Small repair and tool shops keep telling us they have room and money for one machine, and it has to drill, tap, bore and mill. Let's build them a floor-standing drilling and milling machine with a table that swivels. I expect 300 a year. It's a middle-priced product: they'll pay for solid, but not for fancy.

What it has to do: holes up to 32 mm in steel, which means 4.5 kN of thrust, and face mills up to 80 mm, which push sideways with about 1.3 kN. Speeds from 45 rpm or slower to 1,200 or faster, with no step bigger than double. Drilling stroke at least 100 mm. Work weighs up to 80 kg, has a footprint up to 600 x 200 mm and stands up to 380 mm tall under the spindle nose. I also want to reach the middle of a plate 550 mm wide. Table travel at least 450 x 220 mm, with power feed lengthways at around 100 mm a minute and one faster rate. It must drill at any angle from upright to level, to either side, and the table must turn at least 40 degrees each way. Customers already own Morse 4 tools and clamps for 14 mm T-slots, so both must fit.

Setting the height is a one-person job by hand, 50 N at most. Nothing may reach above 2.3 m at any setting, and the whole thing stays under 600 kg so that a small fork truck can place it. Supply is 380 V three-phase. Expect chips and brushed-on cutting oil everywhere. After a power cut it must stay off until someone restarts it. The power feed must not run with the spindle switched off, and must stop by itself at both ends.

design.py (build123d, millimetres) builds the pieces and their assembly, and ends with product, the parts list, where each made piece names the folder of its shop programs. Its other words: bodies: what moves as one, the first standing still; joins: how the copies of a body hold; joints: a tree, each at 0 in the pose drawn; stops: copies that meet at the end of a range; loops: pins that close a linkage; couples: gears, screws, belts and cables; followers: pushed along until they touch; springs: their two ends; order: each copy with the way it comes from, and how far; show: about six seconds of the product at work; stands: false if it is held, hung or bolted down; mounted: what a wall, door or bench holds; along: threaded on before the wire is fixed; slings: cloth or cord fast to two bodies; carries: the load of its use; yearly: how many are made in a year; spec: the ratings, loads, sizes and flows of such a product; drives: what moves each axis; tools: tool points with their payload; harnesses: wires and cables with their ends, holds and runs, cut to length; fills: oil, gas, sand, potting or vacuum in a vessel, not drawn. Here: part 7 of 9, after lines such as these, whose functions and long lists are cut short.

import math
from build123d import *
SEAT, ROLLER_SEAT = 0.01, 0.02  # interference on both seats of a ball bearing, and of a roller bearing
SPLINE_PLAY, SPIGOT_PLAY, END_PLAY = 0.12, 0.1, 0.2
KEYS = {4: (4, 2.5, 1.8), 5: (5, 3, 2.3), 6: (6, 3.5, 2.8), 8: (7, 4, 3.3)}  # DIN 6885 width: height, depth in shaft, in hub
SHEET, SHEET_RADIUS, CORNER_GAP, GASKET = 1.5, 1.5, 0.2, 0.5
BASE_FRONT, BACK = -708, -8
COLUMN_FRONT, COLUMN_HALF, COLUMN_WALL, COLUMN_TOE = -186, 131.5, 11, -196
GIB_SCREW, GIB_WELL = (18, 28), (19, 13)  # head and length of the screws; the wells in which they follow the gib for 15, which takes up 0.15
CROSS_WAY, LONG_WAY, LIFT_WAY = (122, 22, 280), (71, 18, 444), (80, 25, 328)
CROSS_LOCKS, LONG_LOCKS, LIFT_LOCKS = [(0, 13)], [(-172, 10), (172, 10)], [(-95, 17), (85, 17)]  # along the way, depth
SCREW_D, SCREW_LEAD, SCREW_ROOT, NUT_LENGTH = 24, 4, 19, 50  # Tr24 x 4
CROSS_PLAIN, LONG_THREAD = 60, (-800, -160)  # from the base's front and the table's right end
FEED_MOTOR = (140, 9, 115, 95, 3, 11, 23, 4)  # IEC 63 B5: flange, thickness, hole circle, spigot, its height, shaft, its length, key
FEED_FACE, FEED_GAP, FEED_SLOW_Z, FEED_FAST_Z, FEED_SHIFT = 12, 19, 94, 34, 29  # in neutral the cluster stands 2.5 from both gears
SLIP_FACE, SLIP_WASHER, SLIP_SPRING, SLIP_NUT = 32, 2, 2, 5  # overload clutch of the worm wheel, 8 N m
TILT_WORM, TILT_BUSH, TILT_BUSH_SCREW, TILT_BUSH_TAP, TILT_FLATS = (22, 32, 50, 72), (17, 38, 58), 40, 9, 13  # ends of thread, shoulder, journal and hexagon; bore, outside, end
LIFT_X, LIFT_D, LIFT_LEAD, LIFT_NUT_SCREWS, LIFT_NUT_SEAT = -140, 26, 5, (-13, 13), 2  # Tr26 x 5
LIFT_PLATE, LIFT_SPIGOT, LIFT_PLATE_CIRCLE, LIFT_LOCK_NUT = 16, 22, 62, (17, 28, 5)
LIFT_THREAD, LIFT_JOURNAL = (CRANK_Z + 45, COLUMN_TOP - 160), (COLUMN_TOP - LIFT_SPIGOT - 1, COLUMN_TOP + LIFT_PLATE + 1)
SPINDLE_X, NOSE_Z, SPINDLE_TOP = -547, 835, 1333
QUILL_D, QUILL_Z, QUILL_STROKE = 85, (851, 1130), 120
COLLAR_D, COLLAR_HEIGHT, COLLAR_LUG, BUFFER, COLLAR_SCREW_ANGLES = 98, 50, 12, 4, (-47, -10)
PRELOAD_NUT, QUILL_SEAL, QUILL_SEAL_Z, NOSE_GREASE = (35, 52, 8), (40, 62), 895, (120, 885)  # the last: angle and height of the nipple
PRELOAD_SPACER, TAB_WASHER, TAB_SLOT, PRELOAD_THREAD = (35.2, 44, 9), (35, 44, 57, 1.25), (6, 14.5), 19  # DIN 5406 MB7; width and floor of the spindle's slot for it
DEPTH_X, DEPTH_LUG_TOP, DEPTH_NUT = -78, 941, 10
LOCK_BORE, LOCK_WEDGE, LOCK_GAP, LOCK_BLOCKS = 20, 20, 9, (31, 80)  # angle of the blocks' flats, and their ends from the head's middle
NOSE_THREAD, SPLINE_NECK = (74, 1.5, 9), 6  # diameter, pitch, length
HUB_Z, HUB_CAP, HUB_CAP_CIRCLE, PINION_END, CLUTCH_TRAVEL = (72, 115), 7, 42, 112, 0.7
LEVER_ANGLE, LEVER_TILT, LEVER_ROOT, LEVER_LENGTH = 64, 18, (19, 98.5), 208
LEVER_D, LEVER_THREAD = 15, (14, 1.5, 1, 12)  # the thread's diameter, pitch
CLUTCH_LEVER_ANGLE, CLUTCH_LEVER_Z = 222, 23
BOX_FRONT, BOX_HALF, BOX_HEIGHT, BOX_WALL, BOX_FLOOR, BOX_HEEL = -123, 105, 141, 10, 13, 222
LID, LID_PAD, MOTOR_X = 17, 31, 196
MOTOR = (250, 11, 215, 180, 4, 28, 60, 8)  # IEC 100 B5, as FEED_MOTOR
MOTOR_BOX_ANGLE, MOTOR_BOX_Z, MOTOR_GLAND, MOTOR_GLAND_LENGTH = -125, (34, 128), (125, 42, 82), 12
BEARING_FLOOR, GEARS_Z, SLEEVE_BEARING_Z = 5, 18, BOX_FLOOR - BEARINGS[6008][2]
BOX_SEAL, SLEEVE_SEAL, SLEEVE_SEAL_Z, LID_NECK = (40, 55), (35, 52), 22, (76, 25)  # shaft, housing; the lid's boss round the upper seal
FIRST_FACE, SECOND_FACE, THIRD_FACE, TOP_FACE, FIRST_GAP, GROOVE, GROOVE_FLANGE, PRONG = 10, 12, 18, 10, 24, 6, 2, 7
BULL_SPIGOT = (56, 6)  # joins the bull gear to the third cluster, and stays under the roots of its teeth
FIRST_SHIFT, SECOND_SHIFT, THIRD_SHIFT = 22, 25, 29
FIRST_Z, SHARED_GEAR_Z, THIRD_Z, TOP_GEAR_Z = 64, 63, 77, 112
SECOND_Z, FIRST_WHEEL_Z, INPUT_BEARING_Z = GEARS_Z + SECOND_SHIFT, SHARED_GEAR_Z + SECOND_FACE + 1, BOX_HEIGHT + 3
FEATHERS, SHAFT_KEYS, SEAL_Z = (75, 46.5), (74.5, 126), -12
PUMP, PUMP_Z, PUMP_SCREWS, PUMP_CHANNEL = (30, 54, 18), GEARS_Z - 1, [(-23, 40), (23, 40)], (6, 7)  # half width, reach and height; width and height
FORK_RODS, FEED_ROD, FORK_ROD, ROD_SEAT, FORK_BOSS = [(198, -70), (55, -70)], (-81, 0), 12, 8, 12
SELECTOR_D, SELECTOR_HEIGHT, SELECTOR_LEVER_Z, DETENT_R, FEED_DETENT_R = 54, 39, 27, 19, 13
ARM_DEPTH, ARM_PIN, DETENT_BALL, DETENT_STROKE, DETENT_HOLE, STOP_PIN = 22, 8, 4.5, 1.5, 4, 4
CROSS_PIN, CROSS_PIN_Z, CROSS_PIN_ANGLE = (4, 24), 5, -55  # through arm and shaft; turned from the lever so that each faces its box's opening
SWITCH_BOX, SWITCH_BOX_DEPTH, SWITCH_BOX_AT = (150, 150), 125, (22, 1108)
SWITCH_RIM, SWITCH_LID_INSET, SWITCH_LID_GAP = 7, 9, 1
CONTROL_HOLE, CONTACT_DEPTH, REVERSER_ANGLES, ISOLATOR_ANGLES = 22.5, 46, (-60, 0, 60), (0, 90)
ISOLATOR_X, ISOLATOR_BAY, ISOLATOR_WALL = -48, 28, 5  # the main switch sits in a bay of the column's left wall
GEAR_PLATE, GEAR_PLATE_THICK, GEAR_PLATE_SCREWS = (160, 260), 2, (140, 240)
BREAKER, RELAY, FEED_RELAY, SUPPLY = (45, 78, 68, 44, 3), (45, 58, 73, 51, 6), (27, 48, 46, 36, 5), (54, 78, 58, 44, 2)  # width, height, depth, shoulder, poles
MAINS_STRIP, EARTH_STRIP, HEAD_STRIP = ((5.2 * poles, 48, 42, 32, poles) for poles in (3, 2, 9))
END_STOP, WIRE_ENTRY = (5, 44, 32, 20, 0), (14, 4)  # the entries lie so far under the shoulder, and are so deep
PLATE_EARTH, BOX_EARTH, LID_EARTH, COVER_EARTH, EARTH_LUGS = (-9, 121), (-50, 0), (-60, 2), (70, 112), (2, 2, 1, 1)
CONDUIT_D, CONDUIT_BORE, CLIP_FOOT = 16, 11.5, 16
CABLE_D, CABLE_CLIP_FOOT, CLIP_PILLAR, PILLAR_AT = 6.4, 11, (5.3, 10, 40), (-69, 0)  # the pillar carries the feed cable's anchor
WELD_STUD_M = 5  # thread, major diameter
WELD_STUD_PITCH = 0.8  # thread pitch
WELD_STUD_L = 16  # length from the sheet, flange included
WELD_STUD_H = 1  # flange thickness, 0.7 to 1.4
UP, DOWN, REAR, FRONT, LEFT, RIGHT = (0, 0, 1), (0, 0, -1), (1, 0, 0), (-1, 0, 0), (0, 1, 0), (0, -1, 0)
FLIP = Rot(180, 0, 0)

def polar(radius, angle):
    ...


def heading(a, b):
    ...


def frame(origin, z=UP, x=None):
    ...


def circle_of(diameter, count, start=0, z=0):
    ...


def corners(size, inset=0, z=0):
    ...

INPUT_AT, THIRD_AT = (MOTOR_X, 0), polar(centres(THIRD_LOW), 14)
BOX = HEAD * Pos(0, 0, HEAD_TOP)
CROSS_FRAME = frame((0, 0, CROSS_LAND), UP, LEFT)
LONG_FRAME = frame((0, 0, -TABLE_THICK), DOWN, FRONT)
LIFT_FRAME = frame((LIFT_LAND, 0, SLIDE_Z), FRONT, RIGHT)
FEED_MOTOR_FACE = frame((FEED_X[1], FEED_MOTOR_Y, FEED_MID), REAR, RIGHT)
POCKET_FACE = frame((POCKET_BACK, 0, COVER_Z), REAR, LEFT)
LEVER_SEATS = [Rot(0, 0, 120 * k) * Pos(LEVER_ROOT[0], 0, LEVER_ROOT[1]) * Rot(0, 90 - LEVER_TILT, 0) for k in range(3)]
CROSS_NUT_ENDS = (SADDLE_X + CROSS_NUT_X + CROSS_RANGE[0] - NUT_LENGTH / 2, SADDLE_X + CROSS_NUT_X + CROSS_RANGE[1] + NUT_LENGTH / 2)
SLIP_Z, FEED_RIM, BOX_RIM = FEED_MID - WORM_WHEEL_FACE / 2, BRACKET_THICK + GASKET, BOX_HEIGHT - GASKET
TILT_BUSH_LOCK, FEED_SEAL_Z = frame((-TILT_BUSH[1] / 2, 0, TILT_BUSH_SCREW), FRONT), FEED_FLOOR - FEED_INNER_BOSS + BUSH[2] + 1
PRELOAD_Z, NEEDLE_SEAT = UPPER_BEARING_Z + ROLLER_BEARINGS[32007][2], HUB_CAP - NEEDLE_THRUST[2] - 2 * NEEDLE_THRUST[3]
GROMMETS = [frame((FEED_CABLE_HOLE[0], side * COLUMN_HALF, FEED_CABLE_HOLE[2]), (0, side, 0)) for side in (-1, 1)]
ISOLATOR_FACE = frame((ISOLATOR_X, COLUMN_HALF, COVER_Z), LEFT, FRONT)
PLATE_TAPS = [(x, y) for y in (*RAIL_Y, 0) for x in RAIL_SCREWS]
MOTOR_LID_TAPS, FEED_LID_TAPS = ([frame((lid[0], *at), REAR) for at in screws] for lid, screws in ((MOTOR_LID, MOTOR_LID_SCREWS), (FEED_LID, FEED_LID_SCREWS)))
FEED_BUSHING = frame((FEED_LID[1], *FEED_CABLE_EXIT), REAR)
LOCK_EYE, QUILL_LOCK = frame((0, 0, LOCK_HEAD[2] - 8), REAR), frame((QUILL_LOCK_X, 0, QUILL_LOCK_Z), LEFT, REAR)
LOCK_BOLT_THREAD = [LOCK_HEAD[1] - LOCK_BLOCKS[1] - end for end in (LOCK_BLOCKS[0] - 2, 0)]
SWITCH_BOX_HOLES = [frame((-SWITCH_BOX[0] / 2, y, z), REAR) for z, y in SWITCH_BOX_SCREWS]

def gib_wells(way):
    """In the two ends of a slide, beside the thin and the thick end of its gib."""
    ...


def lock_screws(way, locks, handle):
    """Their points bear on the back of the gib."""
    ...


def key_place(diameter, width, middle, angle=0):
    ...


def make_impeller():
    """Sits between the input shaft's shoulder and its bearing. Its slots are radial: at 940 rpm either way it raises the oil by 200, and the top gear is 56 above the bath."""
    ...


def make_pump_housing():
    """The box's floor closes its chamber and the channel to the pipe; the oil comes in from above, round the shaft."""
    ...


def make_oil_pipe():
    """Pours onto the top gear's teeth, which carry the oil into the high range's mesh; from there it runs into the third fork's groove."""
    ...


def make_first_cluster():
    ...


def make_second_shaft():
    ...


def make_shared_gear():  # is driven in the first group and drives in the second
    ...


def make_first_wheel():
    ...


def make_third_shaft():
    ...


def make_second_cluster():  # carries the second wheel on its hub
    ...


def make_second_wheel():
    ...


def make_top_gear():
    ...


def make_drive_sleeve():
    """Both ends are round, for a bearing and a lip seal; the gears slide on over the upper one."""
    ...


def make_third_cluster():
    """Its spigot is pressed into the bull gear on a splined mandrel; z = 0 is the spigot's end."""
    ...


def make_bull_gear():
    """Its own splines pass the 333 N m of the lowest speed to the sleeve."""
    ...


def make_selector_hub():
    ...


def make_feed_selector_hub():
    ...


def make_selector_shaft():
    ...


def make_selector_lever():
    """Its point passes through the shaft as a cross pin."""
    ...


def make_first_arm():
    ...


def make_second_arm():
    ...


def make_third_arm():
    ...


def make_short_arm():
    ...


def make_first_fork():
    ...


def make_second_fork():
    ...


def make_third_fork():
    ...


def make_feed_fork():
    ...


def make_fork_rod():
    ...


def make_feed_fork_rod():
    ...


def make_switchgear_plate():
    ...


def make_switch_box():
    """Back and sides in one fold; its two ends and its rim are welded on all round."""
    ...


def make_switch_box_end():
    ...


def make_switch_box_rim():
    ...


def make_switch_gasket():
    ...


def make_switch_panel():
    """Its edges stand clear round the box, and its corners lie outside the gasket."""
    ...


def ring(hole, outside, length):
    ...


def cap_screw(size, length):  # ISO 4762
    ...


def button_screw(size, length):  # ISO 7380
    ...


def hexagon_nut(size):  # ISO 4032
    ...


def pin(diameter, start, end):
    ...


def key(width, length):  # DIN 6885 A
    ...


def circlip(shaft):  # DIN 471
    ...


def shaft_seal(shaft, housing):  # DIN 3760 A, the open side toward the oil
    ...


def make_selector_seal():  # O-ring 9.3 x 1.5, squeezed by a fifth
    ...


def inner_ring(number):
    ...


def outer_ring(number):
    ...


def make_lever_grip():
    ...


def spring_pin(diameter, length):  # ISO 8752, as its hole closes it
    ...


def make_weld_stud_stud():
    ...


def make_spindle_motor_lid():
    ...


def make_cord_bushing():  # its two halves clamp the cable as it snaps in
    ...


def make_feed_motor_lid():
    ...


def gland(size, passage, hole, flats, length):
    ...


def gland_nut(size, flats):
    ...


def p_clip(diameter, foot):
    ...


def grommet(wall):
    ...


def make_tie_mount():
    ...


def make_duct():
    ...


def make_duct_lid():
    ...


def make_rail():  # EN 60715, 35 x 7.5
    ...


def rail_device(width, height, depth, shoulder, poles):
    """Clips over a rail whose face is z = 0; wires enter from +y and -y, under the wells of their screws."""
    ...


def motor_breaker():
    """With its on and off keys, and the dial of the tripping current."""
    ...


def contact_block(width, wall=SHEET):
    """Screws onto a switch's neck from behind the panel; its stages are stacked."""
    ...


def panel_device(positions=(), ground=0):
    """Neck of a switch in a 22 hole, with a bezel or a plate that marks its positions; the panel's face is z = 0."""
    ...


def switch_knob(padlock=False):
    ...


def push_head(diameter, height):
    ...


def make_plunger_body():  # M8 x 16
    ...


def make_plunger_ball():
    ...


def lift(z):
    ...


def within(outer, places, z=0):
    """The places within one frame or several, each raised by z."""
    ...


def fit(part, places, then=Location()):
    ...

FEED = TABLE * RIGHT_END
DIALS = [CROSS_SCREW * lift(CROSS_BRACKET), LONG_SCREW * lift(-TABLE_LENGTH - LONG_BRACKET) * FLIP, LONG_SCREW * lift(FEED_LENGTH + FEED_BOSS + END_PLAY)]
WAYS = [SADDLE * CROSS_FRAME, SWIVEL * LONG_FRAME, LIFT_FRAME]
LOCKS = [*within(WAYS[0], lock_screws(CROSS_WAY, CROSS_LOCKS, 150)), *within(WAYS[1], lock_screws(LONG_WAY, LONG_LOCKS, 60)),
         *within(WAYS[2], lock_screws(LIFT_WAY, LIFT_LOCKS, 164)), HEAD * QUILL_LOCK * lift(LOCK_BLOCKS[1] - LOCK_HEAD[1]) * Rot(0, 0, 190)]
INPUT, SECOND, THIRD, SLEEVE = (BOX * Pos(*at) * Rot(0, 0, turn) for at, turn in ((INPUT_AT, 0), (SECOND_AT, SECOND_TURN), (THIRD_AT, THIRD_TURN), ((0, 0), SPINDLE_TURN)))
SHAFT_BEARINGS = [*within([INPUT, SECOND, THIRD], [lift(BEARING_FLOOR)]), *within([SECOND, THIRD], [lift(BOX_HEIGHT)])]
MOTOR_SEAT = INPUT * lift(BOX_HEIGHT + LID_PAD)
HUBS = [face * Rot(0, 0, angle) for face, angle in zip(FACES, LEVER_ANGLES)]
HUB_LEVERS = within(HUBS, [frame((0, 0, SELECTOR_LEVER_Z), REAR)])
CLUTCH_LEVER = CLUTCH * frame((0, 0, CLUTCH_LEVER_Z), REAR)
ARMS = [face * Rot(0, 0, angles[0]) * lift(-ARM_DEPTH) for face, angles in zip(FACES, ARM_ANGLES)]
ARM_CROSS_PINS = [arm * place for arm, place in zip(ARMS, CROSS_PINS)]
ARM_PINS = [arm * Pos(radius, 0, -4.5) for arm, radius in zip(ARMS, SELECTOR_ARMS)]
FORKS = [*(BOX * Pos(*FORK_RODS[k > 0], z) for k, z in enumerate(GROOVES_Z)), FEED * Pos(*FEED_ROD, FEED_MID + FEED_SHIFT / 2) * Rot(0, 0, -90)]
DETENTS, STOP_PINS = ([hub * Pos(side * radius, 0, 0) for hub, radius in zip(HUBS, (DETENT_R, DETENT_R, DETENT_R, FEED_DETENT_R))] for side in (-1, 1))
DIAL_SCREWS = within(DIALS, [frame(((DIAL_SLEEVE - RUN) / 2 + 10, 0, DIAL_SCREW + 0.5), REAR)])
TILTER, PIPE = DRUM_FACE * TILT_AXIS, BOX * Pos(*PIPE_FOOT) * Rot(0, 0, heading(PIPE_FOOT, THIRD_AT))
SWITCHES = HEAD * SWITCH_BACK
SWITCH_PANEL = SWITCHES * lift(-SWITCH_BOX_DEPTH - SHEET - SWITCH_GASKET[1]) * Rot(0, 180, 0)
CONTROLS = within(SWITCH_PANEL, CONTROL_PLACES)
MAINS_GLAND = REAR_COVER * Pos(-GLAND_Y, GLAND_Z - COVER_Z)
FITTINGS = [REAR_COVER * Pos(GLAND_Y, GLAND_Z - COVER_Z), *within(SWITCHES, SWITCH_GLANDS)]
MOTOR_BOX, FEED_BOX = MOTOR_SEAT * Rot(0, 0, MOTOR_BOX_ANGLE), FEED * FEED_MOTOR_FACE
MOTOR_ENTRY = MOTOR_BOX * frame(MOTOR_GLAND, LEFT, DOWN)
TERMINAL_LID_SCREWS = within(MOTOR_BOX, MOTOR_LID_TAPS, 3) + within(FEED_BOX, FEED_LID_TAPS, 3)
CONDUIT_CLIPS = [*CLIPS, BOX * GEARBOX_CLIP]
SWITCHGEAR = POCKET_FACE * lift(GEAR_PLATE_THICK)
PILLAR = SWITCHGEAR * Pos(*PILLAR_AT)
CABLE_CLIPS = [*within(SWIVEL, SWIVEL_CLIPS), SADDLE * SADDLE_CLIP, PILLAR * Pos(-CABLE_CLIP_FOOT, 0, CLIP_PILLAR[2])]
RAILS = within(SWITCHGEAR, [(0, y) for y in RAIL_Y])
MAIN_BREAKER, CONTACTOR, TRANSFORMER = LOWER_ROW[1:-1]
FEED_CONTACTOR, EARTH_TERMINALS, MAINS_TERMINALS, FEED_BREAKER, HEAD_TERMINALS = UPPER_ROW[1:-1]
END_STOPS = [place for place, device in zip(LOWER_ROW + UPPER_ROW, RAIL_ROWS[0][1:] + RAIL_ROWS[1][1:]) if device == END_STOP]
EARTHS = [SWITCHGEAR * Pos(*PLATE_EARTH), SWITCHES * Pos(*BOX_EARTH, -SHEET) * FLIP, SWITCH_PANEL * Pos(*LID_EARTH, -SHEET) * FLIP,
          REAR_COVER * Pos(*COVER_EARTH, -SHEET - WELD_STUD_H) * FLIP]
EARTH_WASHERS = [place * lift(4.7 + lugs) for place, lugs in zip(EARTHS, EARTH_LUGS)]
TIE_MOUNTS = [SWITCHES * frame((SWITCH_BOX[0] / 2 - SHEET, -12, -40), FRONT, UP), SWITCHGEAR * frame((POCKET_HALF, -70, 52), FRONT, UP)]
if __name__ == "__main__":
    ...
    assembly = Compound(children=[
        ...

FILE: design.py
        INPUT * lift(PUMP_Z) * make_impeller(),  # Impeller-1
        INPUT * lift(PUMP_Z) * make_pump_housing(),  # Pump housing-1
        *fit(cap_screw(5, 25), within(INPUT, PUMP_SCREWS, PUMP_Z + PUMP[2])),  # Pump screw
        PIPE * make_oil_pipe(),  # Oil pipe-1
        INPUT * lift(FIRST_Z) * make_first_cluster(),  # First cluster-1
        SECOND * make_second_shaft(),  # Second shaft-1
        SECOND * lift(SHARED_GEAR_Z) * make_shared_gear(),  # Shared gear-1
        SECOND * lift(FIRST_WHEEL_Z) * make_first_wheel(),  # First wheel-1
        SECOND * lift(FIRST_WHEEL_Z + FIRST_FACE) * circlip(20),  # Circlip-1
        THIRD * make_third_shaft(),  # Third shaft-1
        THIRD * lift(SECOND_Z) * make_second_cluster(),  # Second cluster-1
        THIRD * key_place(34, 6, SECOND_Z + SECOND_FACE / 2 - 0.1, 180) * key(6, 12),  # Cluster key-1
        THIRD * lift(SECOND_Z) * Rot(0, 0, 180) * make_second_wheel(),  # Second wheel-1
        THIRD * lift(TOP_GEAR_Z) * make_top_gear(),  # Top gear-1
        SLEEVE * make_drive_sleeve(),  # Drive sleeve-1
        SLEEVE * lift(SLEEVE_BEARING_Z) * FLIP * circlip(40),  # Sleeve circlip-1
        SLEEVE * lift(THIRD_Z + THIRD_FACE - BULL_SPIGOT[1]) * make_third_cluster(),  # Third cluster-1
        SLEEVE * lift(THIRD_Z) * make_bull_gear(),  # Bull gear-1
        *fit(key(6, 56), [INPUT * key_place(20, 6, FEATHERS[0]), THIRD * key_place(20, 6, FEATHERS[1])]),  # Feather key
        *fit(key(6, 22), [SECOND * key_place(20, 6, SHAFT_KEYS[0]), THIRD * key_place(20, 6, SHAFT_KEYS[1])]),  # Shaft key
        *fit(inner_ring(6203), SHAFT_BEARINGS),  # Shaft bearing inner
        *fit(outer_ring(6203), SHAFT_BEARINGS),  # Shaft bearing outer
        BOX * lift(SLEEVE_BEARING_Z) * inner_ring(6008),  # Sleeve foot bearing inner-1
        BOX * lift(SLEEVE_BEARING_Z) * outer_ring(6008),  # Sleeve foot bearing outer-1
        BOX * lift(BOX_HEIGHT) * inner_ring(6007),  # Sleeve bearing inner-1
        BOX * lift(BOX_HEIGHT) * outer_ring(6007),  # Sleeve bearing outer-1
        INPUT * lift(INPUT_BEARING_Z) * inner_ring(6008),  # Input bearing inner-1
        INPUT * lift(INPUT_BEARING_Z) * outer_ring(6008),  # Input bearing outer-1
        *fit(shaft_seal(*BOX_SEAL), [BOX * lift(SEAL_Z), MOTOR_SEAT * lift(-MOTOR[4] - 0.5) * FLIP]),  # Gearbox seal
        BOX * lift(BOX_HEIGHT + SLEEVE_SEAL_Z) * FLIP * shaft_seal(*SLEEVE_SEAL),  # Sleeve seal-1

        *fit(make_selector_hub(), HUBS[:3]),  # Selector hub
        HUBS[3] * make_feed_selector_hub(),  # Feed selector hub-1
        *fit(make_selector_shaft(), HUBS),  # Selector shaft
        *fit(make_selector_seal(), HUBS, lift(-5)),  # Selector seal
        *fit(make_selector_lever(), HUB_LEVERS),  # Selector lever
        *fit(make_lever_grip(), [*within(HUB_LEVERS, [lift(44)]), CLUTCH_LEVER * lift(26)]),  # Lever grip
        *fit(pin(STOP_PIN + SEAT, 0, 12), STOP_PINS, lift(-2.5)),  # Selector stop pin
        *fit(make_plunger_body(), DETENTS, lift(END_PLAY) * FLIP),  # Detent body
        *fit(make_plunger_ball(), DETENTS, lift((math.sqrt(DETENT_BALL ** 2 - DETENT_HOLE ** 2) - DETENT_BALL) / 2 + DETENT_STROKE) * FLIP),  # Detent ball
        ARMS[0] * make_first_arm(),  # First arm-1
        ARMS[1] * make_second_arm(),  # Second arm-1
        ARMS[2] * make_third_arm(),  # Third arm-1
        ARMS[3] * make_short_arm(),  # Short arm-1
        *fit(spring_pin(*CROSS_PIN), ARM_CROSS_PINS, lift(-CROSS_PIN[1] / 2)),  # Arm cross pin
        *fit(pin(ARM_PIN + SEAT, 0, 14), ARM_PINS),  # Arm pin
        FORKS[0] * make_first_fork(),  # First fork-1
        FORKS[1] * make_second_fork(),  # Second fork-1
        FORKS[2] * make_third_fork(),  # Third fork-1
        FORKS[3] * make_feed_fork(),  # Feed fork-1
        *fit(make_fork_rod(), within(BOX, FORK_RODS)),  # Fork rod
        FEED * Pos(*FEED_ROD) * make_feed_fork_rod(),  # Feed fork rod-1

        POCKET_FACE * make_switchgear_plate(),  # Switchgear plate-1
        *fit(button_screw(5, 10), within(POCKET_FACE, corners(GEAR_PLATE_SCREWS), GEAR_PLATE_THICK)),  # Switchgear plate screw
        *fit(make_rail(), RAILS),  # Rail
        *fit(button_screw(4, 6), within(SWITCHGEAR, PLATE_TAPS, 1)),  # Rail screw
        SWITCHGEAR * make_duct(),  # Duct-1
        SWITCHGEAR * make_duct_lid(),  # Duct lid-1
        MAIN_BREAKER * motor_breaker(),  # Main breaker-1
        FEED_BREAKER * motor_breaker(),  # Feed breaker-1
        CONTACTOR * rail_device(*RELAY),  # Contactor-1
        FEED_CONTACTOR * rail_device(*FEED_RELAY),  # Feed contactor-1
        TRANSFORMER * rail_device(*SUPPLY),  # Transformer-1
        MAINS_TERMINALS * rail_device(*MAINS_STRIP),  # Mains terminals-1
        EARTH_TERMINALS * rail_device(*EARTH_STRIP),  # Earth terminals-1
        HEAD_TERMINALS * rail_device(*HEAD_STRIP),  # Head terminals-1
        *fit(rail_device(*END_STOP), END_STOPS),  # End stop
        ISOLATOR_FACE * panel_device(ISOLATOR_ANGLES),  # Main switch-1
        ISOLATOR_FACE * switch_knob(padlock=True),  # Main switch knob-1
        ISOLATOR_FACE * contact_block(43, ISOLATOR_WALL),  # Main switch contacts-1
        MAINS_GLAND * gland(16, 9, 8, 20, 24),  # Mains gland-1
        MAINS_GLAND * lift(-SHEET) * gland_nut(16, 22),  # Mains gland nut-1
        *fit(gland(20, CONDUIT_BORE, CONDUIT_D, 25, 30), FITTINGS),  # Conduit fitting
        MOTOR_ENTRY * gland(20, CONDUIT_BORE, CONDUIT_D, 24, MOTOR_GLAND_LENGTH),  # Motor gland-1
        *fit(gland_nut(20, 26), FITTINGS, lift(-SHEET)),  # Conduit nut
        *fit(p_clip(CONDUIT_D, CLIP_FOOT), CONDUIT_CLIPS),  # Conduit clip
        *fit(p_clip(CABLE_D, CABLE_CLIP_FOOT), CABLE_CLIPS),  # Cable clip
        *fit(button_screw(5, 8), within(CONDUIT_CLIPS, [(CLIP_FOOT, 0)]) + within(CABLE_CLIPS[:3], [(CABLE_CLIP_FOOT, 0)]), lift(1.6)),  # Clip screw
        PILLAR * ring(*CLIP_PILLAR),  # Clip pillar-1
        PILLAR * lift(CLIP_PILLAR[2] + 1.6) * cap_screw(5, 55),  # Pillar screw-1
        EARTHS[0] * lift(14) * pin(5, -25, 0),  # Earth stud-1
        *fit(button_screw(5, 16), EARTHS[1:3], lift(-SHEET) * FLIP),  # Earth screw
        EARTHS[3] * lift(-WELD_STUD_H) * make_weld_stud_stud(),  # Cover stud-1
        *fit(hexagon_nut(5), [place for foot, washer in zip(EARTHS, EARTH_WASHERS) for place in (foot, washer * lift(0.6))]),  # Earth nut
        *fit(ring(5.3, 10, 0.6), EARTH_WASHERS),  # Earth lock washer
        *fit(grommet(COLUMN_WALL), GROMMETS),  # Grommet
        MOTOR_BOX * make_spindle_motor_lid(),  # Spindle motor lid-1
        FEED_BOX * make_feed_motor_lid(),  # Feed motor lid-1
        FEED_BOX * FEED_BUSHING * make_cord_bushing(),  # Cord bushing-1
        *fit(button_screw(4, 12), TERMINAL_LID_SCREWS),  # Terminal lid screw
        *fit(make_tie_mount(), TIE_MOUNTS),  # Tie mount
        SWITCHES * make_switch_box(),  # Switch box-1
        *fit(make_switch_box_end(), within(SWITCHES, [frame((0, y, 0), RIGHT, REAR) for y in (SWITCH_BOX[1] / 2, SHEET - SWITCH_BOX[1] / 2)])),  # Switch box end
        SWITCHES * lift(-SWITCH_BOX_DEPTH) * make_switch_box_rim(),  # Switch box rim-1
        SWITCH_PANEL * lift(-SHEET) * FLIP * make_switch_gasket(),  # Switch gasket-1
        *fit(button_screw(6, 12), within(SWITCHES, SWITCH_BOX_HOLES, SHEET)),  # Switch box screw
        SWITCH_PANEL * make_switch_panel(),  # Switch panel-1
        *fit(button_screw(5, 10), within(SWITCH_PANEL, corners(SWITCH_BOX, SWITCH_LID_INSET))),  # Switch panel screw
        *fit(panel_device(REVERSER_ANGLES), CONTROLS[:2]),  # Cam switch
        *fit(contact_block(43), CONTROLS[:2]),  # Cam switch contacts
        *fit(switch_knob(), CONTROLS[:2]),  # Cam switch knob
        CONTROLS[2] * panel_device(),  # Start button-1
        CONTROLS[2] * push_head(22, 14),  # Start button head-1
        CONTROLS[2] * contact_block(30),  # Start contacts-1
        CONTROLS[3] * panel_device(),  # Off button-1
        CONTROLS[3] * push_head(22, 16),  # Off button head-1
        CONTROLS[3] * contact_block(30),  # Off contacts-1
        CONTROLS[4] * panel_device(ground=60),  # Emergency stop-1
        CONTROLS[4] * push_head(40, 28),  # Emergency stop head-1
        CONTROLS[4] * contact_block(30),  # Stop contacts-1
    ])


# ---- The product
def names(text):
    """'Base, Foot 1-4, Oiler 2' as the names of the copies."""
    copies = []
    for item in filter(None, (" ".join(part.split()) for part in text.split(","))):
        piece, _, span = item.rpartition(" ") if item[-1].isdigit() else (item, "", "1")
        first, _, last = span.partition("-")
        copies += [f"{piece}-{k}" for k in range(int(first), int(last or first) + 1)]
    return copies


def point(place, x=0, y=0, z=0):
    return [round(v, 3) for v in (place * Pos(x, y, z)).position]


def way(place, direction=UP, length=1):
    return [round(length * v, 6) for v in (place * Pos(*direction)).position - place.position]


def thread(male, diameter, pitch, start, end, place=Location()):
    return {"male": male, "d": diameter, "pitch": pitch, "from": point(place, z=start), "to": point(place, z=end)}


def made(text, material, finish):
    return {name: {"folder": name.lower().replace(" ", "_"), "material": material, "finish": finish} for name in text.split(", ")}


def bought(text, article, material=None, finish=None, grams=None):
    sheet = {"bought": article, "material": material, "finish": finish, "grams": grams}
    return {name: {word: value for word, value in sheet.items() if value} for name in text.split(", ")}


def switch(article, *parts):
    """The plastic parts of one bought switch, each as name, colour and grams."""
    return {name: bought(name, article, "PA6", f"{colour} plastic", grams)[name] for name, colour, grams in parts}


def joined(kind, text):
    """'Pin 1-2: Post' joins each pin to the post; lists of equal length go pair by pair."""
    pairs = [[names(side) for side in item.split(":")] for item in text.split(";")]
    return [[a, b, kind] for these, those in pairs for a, b in zip(these, those * len(these))]


def joint(name, kind, on, moves, place, span=None, **words):
    return {"name": name, "type": kind, "on": on, "moves": moves, "at": point(place), "axis": way(place), **({"range": sorted(span)} if span else {}), **words}


def couple(follows, drive, ratio, pair):
    return {"follows": follows, "drive": drive, "ratio": ratio, "between": names(pair)}


def put(text, source=UP, travel=150, *then):
    """One step: from a direction or along a frame's z; further moves make it a path."""
    step, direction = {"put": [text] if text[0] == "@" else names(text)}, way(source) if isinstance(source, Location) else list(source)
    return {**step, "path": [[travel * v for v in direction], *then]} if then else {**step, "from": direction, "travel": travel}


def put_each(piece, places, first, last, travel=40):
    return [put(f"{piece} {k}", places[k - 1], travel) for k in range(first, last + 1)]


def toward(a, b):
    return (*polar(1, heading(a, b)), 0)


def fit_bearing(name, k=1, source=UP):
    return put(f"{name} bearing inner {k}, {name} bearing outer {k}", source)


def group(name, *steps):
    return {"group": name, "steps": list(steps)}


def way_threads(outer, sizes, locks):
    return [*(thread(False, 6, 1, -GIB_SCREW[1], -4, place) for place in within(outer, gib_wells(sizes), -GIB_WELL[1])), *(thread(False, 10, 1.5, 4, 29, outer * place) for place in lock_screws(sizes, locks, 0))]


def fit_locks(first, last, screw=None):
    return [step for k in range(first, last + 1) for step in (put(screw or f"Lock screw {k}", LOCKS[k - 1], 120 if screw else 40), put(f"Lock handle {k - 3}", LOCKS[k - 1] * LOCK_EYE, 18))]


def fit_bar_locks(first, last):
    return [step for k in range(first, last + 1) for step in (group(f"lock {k}", put(f"Lock screw {k}"), put(f"Lock bar {k}", LOCKS[k - 1] * LOCK_EYE, 45)), put(f"@lock {k}", LOCKS[k - 1], 40))]


def fit_thrust(k, source):
    return put(f"Thrust bearing seat {k}, Thrust bearing balls {k}, Thrust bearing race {k}", source, 200)


def fit_wipers(slide, k, *then):
    return group(slide.lower(), put(slide), put(f"Way wiper {4 * k - 3}-{4 * k}", WAYS[k - 1] * FLIP, 10), *then)


def fit_wheel(k):
    return [group(f"dial {k}", put(f"Dial sleeve {k}"), put(f"Screw dial {k}", DIALS[k - 1], 30), put(f"Dial screw {k}", DIAL_SCREWS[k - 1], 15)),
            put(f"@dial {k}", DIALS[k - 1], 70), put(f"Wheel key {k}", way(DIALS[k - 1], REAR), 10),
            *(put(f"{piece} {k}", DIALS[k - 1], 50) for piece in ("Handwheel", "Wheel washer", "Wheel lock washer", "Wheel nut", "Wheel handle")[:4 if k == 3 else 5])]


def fit_selector(k, hub):
    return [group(f"selector shaft {k}", put(f"Selector shaft {k}"), put(f"Selector seal {k}", HUBS[k - 1], 45)), put(f"@selector shaft {k}", HUBS[k - 1], 30),
            put(f"Arm cross pin {k}", ARM_CROSS_PINS[k - 1], 26), group(f"selector hub {k}", put(hub), put(f"Selector stop pin {k}", HUBS[k - 1] * FLIP, 12)),
            put(f"@selector hub {k}", HUBS[k - 1], 40), put(f"Selector lever {k}", HUB_LEVERS[k - 1], 36),
            put(f"Lever grip {k}", HUB_LEVERS[k - 1], 16), put(f"Detent body {k}, Detent ball {k}", HUBS[k - 1], 45)]


def fit_earth(k):
    return [put(piece, EARTHS[k - 1], 30) for piece in (f"Earth nut {2 * k - 1}", f"Earth lock washer {k}", f"Earth nut {2 * k}")]


def fit_ring_bolts(piece, centre, angles, entry, *then):
    """The bolts come up through the window in the slot's floor, and slide round to their places."""
    turns = sorted(enumerate(((entry - a + 180) % 360 - 180 for a in angles), 1), key=lambda item: -abs(item[1]))
    return [{**put(f"{piece} {k}", centre * FLIP, 73, *then), "turn": {"at": point(centre), "axis": way(centre), "angle": turn}} for k, turn in turns]


BLUE, CREAM = "#0a86c0 paint", "#d2d0c6 paint"
PIECES = {
    **made("Cabinet side, Cabinet end, Foot, Gusset, Bolt pad, Chip tray, Switch box rim", "mild steel S235", BLUE),
    **made("Side panel, End panel, Switch box, Switch box end, Switch panel", "steel DC01", BLUE),
    **made("Rear cover", "steel DC01", CREAM),
    **made("Switchgear plate, Depth pointer", "galvanised steel DX51D", "zinc steel"),
    **made("Base, Column, Column cap, Saddle, Swivel, Head slide, Cross bracket, Crank bracket", "cast iron", CREAM),
    **made("Head body, Gearbox, Gearbox lid, Worm box, Feed case, Feed plate, Long bracket", "cast iron", BLUE),
    **made("Table, Cross gib, Long gib, Lift gib, Lift bearing plate", "cast iron", "ground steel"),
    **made("Clutch wheel, Tilt wheel, Tilt bush", "ductile iron", "bright steel"),
    **made("Impeller", "free-cutting steel 11SMnPb30", "bright steel"),
    **made("Oil pipe", "copper", "copper"),
    **made("Cover gasket, Switch gasket", "foam", "black foam"),  # closed-cell NBR
    **made("Cross nut, Long nut, Lift nut, Feed worm wheel, First fork, Second fork, Third fork, Feed fork", "bronze CuSn12", "bronze"),
    **made("Way wiper, Nose felt", "felt", "grey felt"),
    **made("Lid gasket, Feed gasket", "card", "#3d5a66 card"),
    **made("Slip washer", "spring steel", "spring steel"),
    **made("Cross screw, Long screw, Lift screw, Bevel wheel, Bevel pinion, Crank shaft, Pinion shaft, Fine worm, Selector shaft, Feed pinion shaft, "
           "Feed layshaft, Feed slow gear, Feed fast gear, Feed cluster, Input shaft, First arm, Second arm, Third arm, Short arm, Fork rod, Feed fork rod, Nose cap, Thrust collar, "
           "Tilt worm, Preload spacer", "steel C45", "bright steel"),
    **made("Quill", "steel C45", "ground steel"),
    **made("Depth collar", "ductile iron", "#8c7044 paint"),
    **made("Drawbar, Table dog, Dog nut, Stop block, Lift crank, Feed selector hub", "steel C45", "blackened steel"),
    **made("Spindle, Drive sleeve, Feed worm", "alloy steel 42CrMo4", "ground steel"),
    **made("First cluster, Second shaft, Shared gear, First wheel, Third shaft, Second cluster, Second wheel, Top gear, Third cluster, Bull gear",
           "case-hardening steel 20MnCr5", "hardened steel"),
    **made("Gib screw, Depth nut, Spring cup, Dial sleeve", "free-cutting steel 11SMnPb30", "zinc steel"),
    **made("Lock screw, Lock handle, Quill lock bolt, Tapped lock block, Plain lock block, Worm spacer", "free-cutting steel 11SMnPb30", "blackened steel"),
    **made("Screw dial, Fine dial, Quill dial, Feed hub, Hub cap, Feed lever, Clutch screw, Selector lever", "steel C45", "chrome"),
    **made("Selector hub, Pump housing", "aluminium 6061-T6", "aluminium"),
    **made("Fine handwheel", "aluminium A356", "aluminium"),
    **made("Speed plate, Tilt scale, Tilt pointer, Depth scale", "aluminium 5052-H32", "aluminium"),
    **made("Notice plate", "aluminium 5052-H32", "#d8b820 paint"),
    **made("Badge", "aluminium 5052-H32", "black paint"),
    **made("Handwheel", "cast iron", "#2e2b29 paint"),
    **made("Spindle cap", "acetal (POM)", "black plastic"),
    **made("Quill buffer", "rubber NBR", "black rubber"),
    **made("Clutch spring", "spring steel", "spring steel"),
    **bought("Spindle motor", "IEC induction motor 100L B5, 1.5 kW, 940 rpm, 380 V 4 A, with thermal switches in its windings", "aluminium", BLUE, 23400),
    **bought("Spindle motor lid", "IEC induction motor 100L B5, 1.5 kW, 940 rpm, 380 V 4 A, with thermal switches in its windings", "aluminium", BLUE, 100),
    **bought("Spindle motor shaft", "IEC induction motor 100L B5, 1.5 kW, 940 rpm, 380 V 4 A, with thermal switches in its windings", "steel C45", "steel", 500),
    **bought("Feed motor", "IEC induction motor 63 B5, 0.18 kW, 1350 rpm, 380 V 0.62 A", "aluminium", "#0c9fdc paint", 4320),
    **bought("Feed motor lid", "IEC induction motor 63 B5, 0.18 kW, 1350 rpm, 380 V 0.62 A", "aluminium", "#0c9fdc paint", 30),
    **bought("Terminal lid screw", "ISO7380 M4x12", finish=BLUE),
    **bought("Feed motor shaft", "IEC induction motor 63 B5, 0.18 kW, 1350 rpm, 380 V 0.62 A", "steel C45", "steel", 48),
    **bought("Panel screw", "ISO7380 M6x20", finish=BLUE),
    **bought("Panel nut", "hexagon projection weld nut to DIN 929, M6", "mild steel S235", BLUE, 3),
    **bought("Rear cover screw", "ISO7380 M6x25", finish="blackened steel"),
    **bought("Panel spacer", "steel spacer sleeve 6.4 x 10 x 8.5", "mild steel", "zinc steel", 3.1),
    **bought("Cover spacer", "steel spacer sleeve 6.4 x 10 x 10.5", "mild steel", "zinc steel", 3.8),
    **bought("Switch box screw", "ISO7380 M6x12"),
    **bought("Switchgear plate screw, Way cover screw, Switch panel screw", "ISO7380 M5x10"),
    **bought("Clip screw", "ISO7380 M5x8"),
    **bought("Earth screw", "ISO7380 M5x16"),
    **bought("Earth stud", "ROD M5x25"),
    **bought("Cover stud", "weld stud M5 x 16, ISO 13918 PT, steel 4.8, copper plated", "mild steel S235", "copper plated steel", 2.12),
    **bought("Earth lock washer", "toothed lock washer DIN 6798, 5.3 x 10 x 0.6", "spring steel", "zinc steel", 0.25),
    **bought("Earth nut", "ISO4032 M5"),
    **bought("Conduit clip", "conduit clip 16, one hole, M5", "mild steel", "zinc steel", 9),
    **bought("Cable clip", "cable clip 6.4, one hole, M5, plastic-coated", "mild steel", "zinc steel", 5),
    **bought("Clip pillar", "steel spacer sleeve 5.3 x 10 x 40", "mild steel", "zinc steel", 17.7),
    **bought("Pillar screw", "ISO4762 M5x55"),
    **bought("Limit switch screw", "ISO4762 M4x30"),
    **bought("Cross way cover", "flat bellows way cover 280 wide, 24 folds 12 deep, 90 to 380 long", "coated cloth", "black rubber", 180),
    **bought("Lift way cover", "flat bellows way cover 160 wide, 22 folds 18 deep, 90 to 560 long", "coated cloth", "black rubber", 125),
    **bought("Rail screw", "ISO7380 M4x6"),
    **bought("Pump screw", "ISO4762 M5x25"),
    **bought("Base bolt", "ISO4017 M12x40"),
    **bought("Column bolt", "ISO4017 M16x70", finish="blackened steel"),
    **bought("Column washer", "ISO7089 M16", finish="blackened steel"),
    **bought("Base washer, Swivel washer", "ISO7089 M12"),
    **bought("Tilt washer", "spring lock washer M12, DIN 127 B, 12.2 x 21.1 x 2.5", "spring steel", "zinc steel", 3.8),
    **bought("Swivel bolt", "T-slot bolt M12 x 30, square head 22 x 8, class 8.8", "bolt steel 23MnB4", "blackened steel", 54),
    **bought("Tilt bolt", "T-slot bolt M12 x 50, square head 22 x 8, class 8.8", "bolt steel 23MnB4", "blackened steel", 70),
    **bought("Feed motor stud", "ROD M8x28", finish=BLUE),
    **bought("Feed motor nut", "ISO4032 M8", finish=BLUE),
    **bought("Swivel nut, Tilt nut, Depth rod nut", "ISO4032 M12"),
    **bought("Motor nut", "ISO4032 M12", finish=BLUE),
    **bought("Motor stud", "ROD M12x45"),
    **bought("Depth rod", "ROD M12x220"),
    **bought("Clutch lever", "ROD M8x45"),
    **bought("Hub cap screw, Spring cup screw", "ISO4762 M5x12", finish="blackened steel"),
    **bought("Stop screw", "ISO4762 M8x16"),
    **bought("Crank bracket screw, Worm box screw, Lid screw", "ISO4762 M6x20", finish="blackened steel"),
    **bought("Feed case screw", "ISO4762 M6x25"),
    **bought("Column cap screw", "ISO4762 M6x60"),
    **bought("Bracket screw", "ISO4762 M8x25", finish=BLUE),
    **bought("Cross bracket screw, Cross nut screw, Lift plate screw, Gearbox screw", "ISO4762 M8x25"),
    **bought("Long nut screw, Tilt wheel screw", "ISO4762 M8x40"),
    **bought("Lift nut screw", "ISO4762 M10x45"),
    **bought("Quill dial screw", "ISO4026 M4x4"),
    **bought("Fine wheel screw, Feed worm screw", "ISO4026 M6x6"),
    **bought("Fine dial screw", "ISO4026 M6x16"),
    **bought("Collar screw, Key lock screw", "ISO4026 M10x8", finish="blackened steel"),
    **bought("Spacer screw", "ISO4026 M10x10", finish="blackened steel"),
    **bought("Quill key screw, Tilt bush screw", "set screw with dog point, DIN 915 M10 x 16", "steel C45", "blackened steel", 6.5),
    **bought("Wheel nut", "DIN1587 M10"),
    **bought("Wheel washer", "large washer DIN 9021, 10.5 x 30 x 2.5", "mild steel", "zinc steel", 12),
    **bought("Wheel lock washer", "spring lock washer M10, DIN 127 B, 10.2 x 18.1 x 2.2", "spring steel", "zinc steel", 2.9),
    **bought("Selector stop pin, Feed case dowel", "ISO2338 4x12"),
    **bought("Lid dowel", "ISO2338 5x16"),
    **bought("Bracket dowel, Tilt dowel", "ISO2338 6x24"),
    **bought("Backlash screw, Dial screw", "ISO4026 M6x10"),
    **bought("Journal bush", "oil-filled sintered bronze bush 17 x 22 x 20", "sintered bronze", "bronze", 20),
    **bought("Slip spring", "Belleville spring 31.5 x 16.3 x 1.75, free 2.45, fitted 2, 3350 N", "spring steel", "blackened steel", 7.8),
    **bought("Slip nut", "slotted lock nut KM2, M15 x 1", "steel C45", "blackened steel", 10),
    **bought("Feed plate seal, Feed worm seal", "rotary shaft seal 24 x 35 x 7, type A, nbr", "rubber", "black rubber", 8),
    **bought("Feed case seal", "rotary shaft seal 17 x 30 x 7, type A, nbr", "rubber", "black rubber", 7),
    **bought("Arm pin, Tilt stop pin", "ISO2338 8x14"),
    **bought("Lock bar", "ISO2338 8x60", finish="blackened steel"),
    **bought("Thrust shim", "shim rings DIN 988, 17 x 24, a pack of 1 chosen from 0.1, 0.15, 0.2 and 0.5", "spring steel", "bright steel", 1.8),
    **bought("Crank pin", "heavy slotted spring dowel to ISO 8752, 5 x 24", "spring steel", "blackened steel", 2.3),
    **bought("Arm cross pin", "heavy slotted spring dowel to ISO 8752, 4 x 24", "spring steel", "blackened steel", 1.5),
    **bought("Lift lock nut", "slotted lock nut KM3, M17 x 1", "steel C45", "blackened steel", 13),
    **bought("Preload nut", "slotted lock nut KM7, M35 x 1.5", "steel C45", "blackened steel", 65),
    **bought("Tab washer", "tab washer MB7, DIN 5406, 35 x 57 x 1.25", "mild steel", "bright steel", 11),
    **bought("Worm circlip", "shaft circlip DIN 471 15 x 1, groove 14.3 x 1.1", "spring steel", "blackened steel", 0.7),
    **bought("Pinion circlip", "shaft circlip DIN 471 25 x 1.2, groove 23.9 x 1.3", "spring steel", "blackened steel", 1.9),
    **bought("Sleeve circlip", "shaft circlip DIN 471 40 x 1.75, groove 37.5 x 1.85", "spring steel", "blackened steel", 6),
    **bought("Circlip", "shaft circlip DIN 471 20 x 1.2, groove 19 x 1.3", "spring steel", "blackened steel", 1.3),
    **{name: sheet for piece, width, length in (("Wheel key", 5, 20), ("Gear key", 5, 12), ("Feed cluster key", 5, 63), ("Feather key", 6, 56), ("Shaft key", 6, 22), ("Cluster key", 6, 12))
       for name, sheet in bought(piece, f"parallel key DIN6885 A {width} x {KEYS[width][0]} x {length}, steel C45", "steel C45", "bright steel", round(0.0074 * width * KEYS[width][0] * length, 1)).items()},
    **bought("Feed bearing inner, Feed bearing outer", "BEARING 6001"),
    **bought("Shaft bearing inner, Shaft bearing outer", "BEARING 6203"),
    **bought("Sleeve bearing inner, Sleeve bearing outer", "BEARING 6007"),
    **bought("Input bearing inner, Input bearing outer, Sleeve foot bearing inner, Sleeve foot bearing outer", "BEARING 6008"),
    **bought("Worm bearing inner, Worm bearing outer", "BEARING 6202"),
    **bought("Thrust bearing seat, Thrust bearing balls, Thrust bearing race", "thrust ball bearing 51103, 17 x 30 x 9", "bearing steel 100Cr6", "ground steel", 8.7),
    **bought("Clutch bearing washer, Clutch bearing needles", "needle thrust bearing AXK 1024 with two washers AS 1024", "bearing steel 100Cr6", "ground steel", 3),
    **bought("Nose bearing cup", "taper roller bearing 32008, 40 x 68 x 19", "bearing steel 100Cr6", "ground steel", 89),
    **bought("Nose bearing cone", "taper roller bearing 32008, 40 x 68 x 19", "bearing steel 100Cr6", "ground steel", 181),
    **bought("Tail bearing cup", "taper roller bearing 32007, 35 x 62 x 18", "bearing steel 100Cr6", "ground steel", 76),
    **bought("Tail bearing cone", "taper roller bearing 32007, 35 x 62 x 18", "bearing steel 100Cr6", "ground steel", 154),
    **bought("Sleeve seal", "rotary shaft seal 35 x 52 x 7, type A, nbr", "rubber", "black rubber", 18),
    **bought("Gearbox seal", "rotary shaft seal 40 x 55 x 7, type A, nbr", "rubber", "black rubber", 18),
    **bought("Quill seal", "rotary shaft seal 40 x 62 x 7, type A, nbr", "rubber", "black rubber", 25),  # keeps what falls through the drift windows out of the nose bearing
    **bought("Oil tube", "nylon oil tube 4 x 2.5, 80 long", "PA6", "white plastic", 0.7),
    **bought("Selector seal", "ORING 9.3x1.5"),
    **bought("Return spring", "spiral quill return spring 32 x 1, 13 turns, 3.8 to 5.6 N m", "spring steel", "blackened steel", 466),
    **bought("Detent body", "ball plunger M8 x 16, slot, steel, reinforced spring, 47 to 73 N", "mild steel", "blackened steel", 4.8),
    **bought("Detent ball", "ball plunger M8 x 16, slot, steel, reinforced spring, 47 to 73 N", "hardened steel", "hardened steel", 0.4),
    **bought("Ball knob", "ball knob DIN 319 C40, M10, red", "bakelite", "#e8283c plastic", 44),
    **bought("Lever grip", "taper knob 19 x 28, M8, black", "bakelite", "black plastic", 8),
    **bought("Wheel handle", "machine handle 22 x 64, M8 stud", "bakelite", "black plastic", 45),
    **bought("Crank handle", "machine handle 30 x 104, M10 stud", "bakelite", "black plastic", 120),
    **bought("Oiler", "ball oiler 8, drive-in", "brass C360", "brass", 3),
    **bought("Grease nipple", "grease nipple M6, DIN 71412 A, straight", "brass C360", "brass", 3.1),
    **bought("Oil plug", "screw plug DIN908 M16x1.5, steel, hexagon socket 8", "mild steel", BLUE, 20),
    **bought("Breather", "breather plug M16 x 1.5, opens at 0.2 bar", "brass C360", "brass", 30),
    **bought("Plug ring", "flat sealing ring DIN 7603 16 x 20 x 1.5, copper, for M16", "copper", "copper", 1.4),
    **bought("Sealing ring", "flat sealing ring DIN 7603 8 x 12 x 1, copper, for M8", "copper", "copper", 0.5),
    **bought("Sight glass", "oil sight glass M16 x 1.5", "aluminium", "zinc steel", 12),
    **bought("Rail", "top-hat rail 35 x 7.5, 160 long", "mild steel", "zinc steel", 55),
    **bought("End stop", "screwless end stop for a 35 mm rail, 5 wide", "PA6", "grey plastic", 5),
    **bought("Duct", "slotted wiring duct 25 x 60, 120 long", "PVC", "grey plastic", 18),
    **bought("Duct lid", "lid for a wiring duct 25 wide, 120 long", "PVC", "grey plastic", 9),
    **bought("Tie mount", "self-adhesive cable tie mount 19 x 19", "ABS", "white plastic", 0.8),

    **bought("Main breaker", "motor protection breaker 3-pole 400 V, 4 to 6.3 A", "PA6", "light grey plastic", 260),
    **bought("Feed breaker", "motor protection breaker 3-pole 400 V, 0.4 to 0.63 A", "PA6", "light grey plastic", 260),
    **bought("Contactor", "contactor 3-pole 9 A with 1 NO, coil 24 V AC", "PA6", "grey plastic", 190),
    **bought("Feed contactor", "miniature contactor 3-pole 5 A, 27 wide, coil 24 V AC", "PA6", "grey plastic", 80),
    **bought("Transformer", "rail control transformer 380 V to 24 V, 25 VA, fused", "PA6", "grey plastic", 600),
    **bought("Mains terminals", "rail terminal strip 3 x 2.5 mm2 24 A", "PA6", "grey plastic", 24),
    **bought("Earth terminals", "rail earth terminal strip 2 x 2.5 mm2, bonded to the rail by its feet", "PA6", "#9ab82a plastic", 22),
    **bought("Head terminals", "rail terminal strip 9 x 2.5 mm2 24 A", "PA6", "grey plastic", 70),
    **bought("Mains gland", "nylon cable gland M16 x 1.5, closed on an 8 mm cable", "PA6", "black plastic", 8),
    **bought("Mains gland nut", "nylon lock nut M16 x 1.5", "PA6", "black plastic", 1.5),
    **bought("Conduit fitting", "straight conduit gland M20 x 1.5, nylon", "PA6", "black plastic", 11),
    **bought("Motor gland", "short conduit gland M20 x 1.5, nickel-plated brass", "brass C360", "zinc steel", 38),
    **bought("Conduit nut", "nylon lock nut M20 x 1.5", "PA6", "black plastic", 2),
    **bought("Grommet", "rubber grommet 6.4 x 10, wall 11", "rubber", "black rubber", 1),
    **bought("Cord bushing", "nylon cord anchor bushing for a hole 11.1 x 10, closed on a 6.4 mm cable", "PA6", "black plastic", 1),
    **switch("main switch 20 A, 2 positions 0-1, 3-pole, padlock handle, plate 48 x 48, 22 mm fixing",
             ("Main switch", "yellow", 15), ("Main switch knob", "red", 8), ("Main switch contacts", "black", 85)),
    **switch("rotary cam switch 16 A, 3 positions 1-0-2, 3-pole reversing with a changeover control pole, plate 48 x 48, 22 mm fixing",
             ("Cam switch", "grey", 15), ("Cam switch knob", "black", 8), ("Cam switch contacts", "black", 95)),
    **switch("limit switch for table feeds, two opposed plungers, 2 NC, 240 V 3 A, IP65", ("Limit switch", "black", 70), ("Limit plunger", "grey", 1.2)),
    **switch("industrial push button 22 mm, momentary, 1 NO", ("Start button", "black", 12), ("Start button head", "green", 4), ("Start contacts", "grey", 20)),
    **switch("industrial push button 22 mm, momentary, 1 NC", ("Off button", "black", 12), ("Off button head", "red", 4), ("Off contacts", "grey", 20)),
    **switch("emergency stop mushroom 40, latching, 1 NC, for a 22 mm hole", ("Emergency stop", "yellow", 14), ("Emergency stop head", "red", 14), ("Stop contacts", "grey", 20)),
}

LEVER_TAP = frame((0, 0, SELECTOR_LEVER_Z), REAR)
THREADS = {
    "Saddle": way_threads(CROSS_FRAME, CROSS_WAY, CROSS_LOCKS),
    "Swivel": way_threads(LONG_FRAME, LONG_WAY, LONG_LOCKS),
    "Head slide": [*way_threads(LIFT_FRAME, LIFT_WAY, LIFT_LOCKS), thread(False, 10, 1.5, 0, TILT_BUSH_TAP, TILTER * TILT_BUSH_LOCK)],
    "Tapped lock block": [thread(False, 10, 1.5, LOCK_GAP, LOCK_BLOCKS[0])],
    "Quill lock bolt": [thread(True, 10, 1.5, *LOCK_BOLT_THREAD)],
    "Feed case": [thread(False, 8, 1.25, -13, 0, FEED_MOTOR_FACE * place) for place in circle_of(FEED_MOTOR[2], 4, 45)],
    "Gearbox lid": [thread(False, 12, 1.75, 7, LID_PAD, Pos(*INPUT_AT) * place) for place in circle_of(MOTOR[2], 4, 45)],
    "Column": [thread(False, 5, 0.8, -10, 0, POCKET_FACE * Pos(*PLATE_EARTH))],
    "Panel nut": [thread(False, 6, 1, -5, 0.75)],
    "Cover stud": [thread(True, WELD_STUD_M, WELD_STUD_PITCH, 2, WELD_STUD_L)],
    "Gib screw": [thread(True, 6, 1, -GIB_SCREW[1], -2)],
    "Swivel bolt": [thread(True, 12, 1.75, -30, -8)],
    "Tilt bolt": [thread(True, 12, 1.75, -50, -15)],
    "Lock screw": [thread(True, 10, 1.5, 3.5, 36)],
    "Cross screw": [thread(True, SCREW_D, SCREW_LEAD, BASE_FRONT - CROSS_NUT_ENDS[1] + 2, -CROSS_PLAIN)],
    "Cross nut": [thread(False, SCREW_D, SCREW_LEAD, -NUT_LENGTH / 2, NUT_LENGTH / 2)],
    "Long screw": [thread(True, SCREW_D, SCREW_LEAD, *LONG_THREAD)],
    "Long nut": [thread(False, SCREW_D, SCREW_LEAD, -NUT_LENGTH / 2, NUT_LENGTH / 2, frame((0, 0, 0), LEFT))],
    "Lift screw": [thread(True, LIFT_D, LIFT_LEAD, *LIFT_THREAD), thread(True, 17, 1, 0, 13, lift(LIFT_JOURNAL[1]))],
    "Spindle": [thread(True, PRELOAD_NUT[0], 1.5, -1, PRELOAD_THREAD, lift(PRELOAD_Z))],
    "Lift nut": [thread(False, LIFT_D, LIFT_LEAD, -NUT_LENGTH / 2, NUT_LENGTH / 2)],
    "Lift lock nut": [thread(False, 17, 1, 0, LIFT_LOCK_NUT[2])],
    "Slip nut": [thread(False, 15, 1, 0, SLIP_NUT)],
    "Feed pinion shaft": [thread(True, 15, 1, SLIP_Z - SLIP_SPRING - 2 * SLIP_NUT, SLIP_Z)],
    "Preload nut": [thread(False, PRELOAD_NUT[0], 1.5, 0, PRELOAD_NUT[2])],
    "Quill": [thread(False, *NOSE_THREAD[:2], QUILL_Z[0], QUILL_Z[0] + NOSE_THREAD[2] - 2.5)],
    "Nose cap": [thread(True, *NOSE_THREAD[:2], 0, NOSE_THREAD[2])],
    "Drawbar": [thread(True, 16, 2, 0, 40, lift(NOSE_Z + 82 - SPINDLE_TOP))],
    "Depth collar": [thread(False, 12, 1.75, COLLAR_HEIGHT - COLLAR_LUG, COLLAR_HEIGHT, Pos(DEPTH_X, 0, 0))],
    "Depth nut": [thread(False, 12, 1.75, 0, DEPTH_NUT)],
    **dict.fromkeys(("Quill key screw", "Tilt bush screw"), [thread(True, 10, 1.5, -11, 0)]),
    "Pinion shaft": [thread(False, 10, 1.5, PINION_END - 22, PINION_END)],
    "Clutch screw": [thread(True, 10, 1.5, -28, -3), thread(False, 8, 1.25, -5, 9, frame((0, 0, CLUTCH_LEVER_Z), REAR))],
    "Feed hub": [thread(False, *LEVER_THREAD, seat) for seat in LEVER_SEATS],
    "Feed lever": [thread(True, *LEVER_THREAD), thread(True, 10, 1.5, LEVER_LENGTH - 13.5, LEVER_LENGTH)],
    "Ball knob": [thread(False, 10, 1.5, 0, 18)],
    "Selector hub": [thread(False, 8, 1.25, 7, SELECTOR_D / 2, LEVER_TAP)],
    "Feed selector hub": [thread(False, 8, 1.25, 7, 20, LEVER_TAP)],
    "Selector lever": [thread(True, 8, 1.25, 7, 28), thread(True, 8, 1.25, 44, 58)],
    "Lever grip": [thread(False, 8, 1.25, 0, 14)],
    "Detent body": [thread(True, 8, 1.25, -16, 0)],
    "Wheel handle": [thread(True, 8, 1.25, -14, 0)],
    "Crank handle": [thread(True, 10, 1.5, -14, 0)],
    **dict.fromkeys(("Oil plug", "Breather"), [thread(True, 16, 1.5, -12, -2.25)]),
    "Grease nipple": [thread(True, 6, 1, -5.5, 0)],
    "Sight glass": [thread(True, 16, 1.5, -9, 0)],
    "Mains gland": [thread(True, 16, 1.5, -9, 0)],
    "Mains gland nut": [thread(False, 16, 1.5, -5, 0)],
    **dict.fromkeys(("Conduit fitting", "Motor gland"), [thread(True, 20, 1.5, -9, 0)]),
    **dict.fromkeys(("Main switch", "Cam switch", "Start button", "Off button", "Emergency stop"), [thread(True, 22, 1.5, -14, 0)]),
    **dict.fromkeys(("Cam switch contacts", "Start contacts", "Off contacts", "Stop contacts"), [thread(False, 22, 1.5, -14, -SHEET)]),
    "Main switch contacts": [thread(False, 22, 1.5, -14, -ISOLATOR_WALL)],
    "Conduit nut": [thread(False, 20, 1.5, -5, 0)],
    "Spindle motor": [thread(False, 20, 1.5, -7, 0, Rot(0, 0, MOTOR_BOX_ANGLE) * frame(MOTOR_GLAND, LEFT)),
                      *(thread(False, 4, 0.7, -10, 0, Rot(0, 0, MOTOR_BOX_ANGLE) * place) for place in MOTOR_LID_TAPS)],
    "Feed motor": [thread(False, 4, 0.7, -10, 0, place) for place in FEED_LID_TAPS],
}
for piece, threads in THREADS.items():
    PIECES[piece]["threads"] = threads
for piece in ("Return spring", "Circlip", "Worm circlip", "Pinion circlip", "Sleeve circlip", "Cross way cover", "Lift way cover"):
    PIECES[piece]["flexible"] = True
PIECES["Chip tray"]["inside"] = CREAM

# For each selector: what carries it, its hub and arm, the gear group that it shifts, that group's shaft, and the wall that its detent runs on
SHIFTERS = [("head", "Selector hub 1", "First arm", "first", "rotor", "Gearbox"),
            ("head", "Selector hub 2", "Second arm", "second", "third shaft", "Gearbox"),
            ("head", "Selector hub 3", "Third arm", "third", "sleeve", "Gearbox"),
            ("table", "Feed selector hub", "Short arm", "feed", "long screw", "Feed case")]
SHIFTS = (-FIRST_SHIFT, -SECOND_SHIFT, THIRD_SHIFT, -FEED_SHIFT)
LOCKED = ["saddle", "swivel", "swivel", "slide", "slide", "head"]

BODIES = {
    "frame": "Base, Column",
    "cross screw": "Cross screw, Thrust bearing race 1-2, Thrust shim 1, Dial sleeve 1, Screw dial 1, Dial screw 1, Handwheel 1, Wheel key 1, Wheel washer 1, Wheel lock washer 1, Wheel nut 1, Wheel handle 1",
    "saddle": "Saddle, Cross gib, Gib screw 1-2, Oiler 1-2, Way wiper 1-4, Cross nut, Backlash screw 1-2, Cross nut screw 1-2, Cross way cover, Way cover screw 1-2, Oiler 11, Cable clip 3, Clip screw 8",
    "swivel": """Swivel, Long gib, Gib screw 3-4, Oiler 3-4, Swivel bolt 1-4, Swivel washer 1-4, Swivel nut 1-4, Way wiper 5-8, Long nut, Backlash screw 3-4, Long nut screw 1-2, Stop block, Stop screw 5-6,
                 Oiler 12, Oil tube, Limit switch, Limit switch screw 1-2, Cable clip 1-2, Clip screw 6-7""",
    "table": """Table, Table dog 1-2, Dog nut 1-2, Stop screw 1-4, Long bracket, Bracket screw 1-6, Thrust bearing seat 3-4, Feed plate, Feed gasket, Feed case,
                Bracket dowel 3-6, Journal bush 3-4, Oiler 8, Feed case dowel 1-2, Feed plate seal, Feed case seal, Feed worm seal,
                Feed case screw 1-4, Feed motor, Feed motor lid, Cord bushing, Terminal lid screw 3-6, Feed motor stud 1-4, Feed motor nut 1-4,
                Feed bearing outer 1-4, Feed fork rod, Plug ring 1-2, Plug ring 5, Oil plug 1, Breather 1, Sight glass 1""",
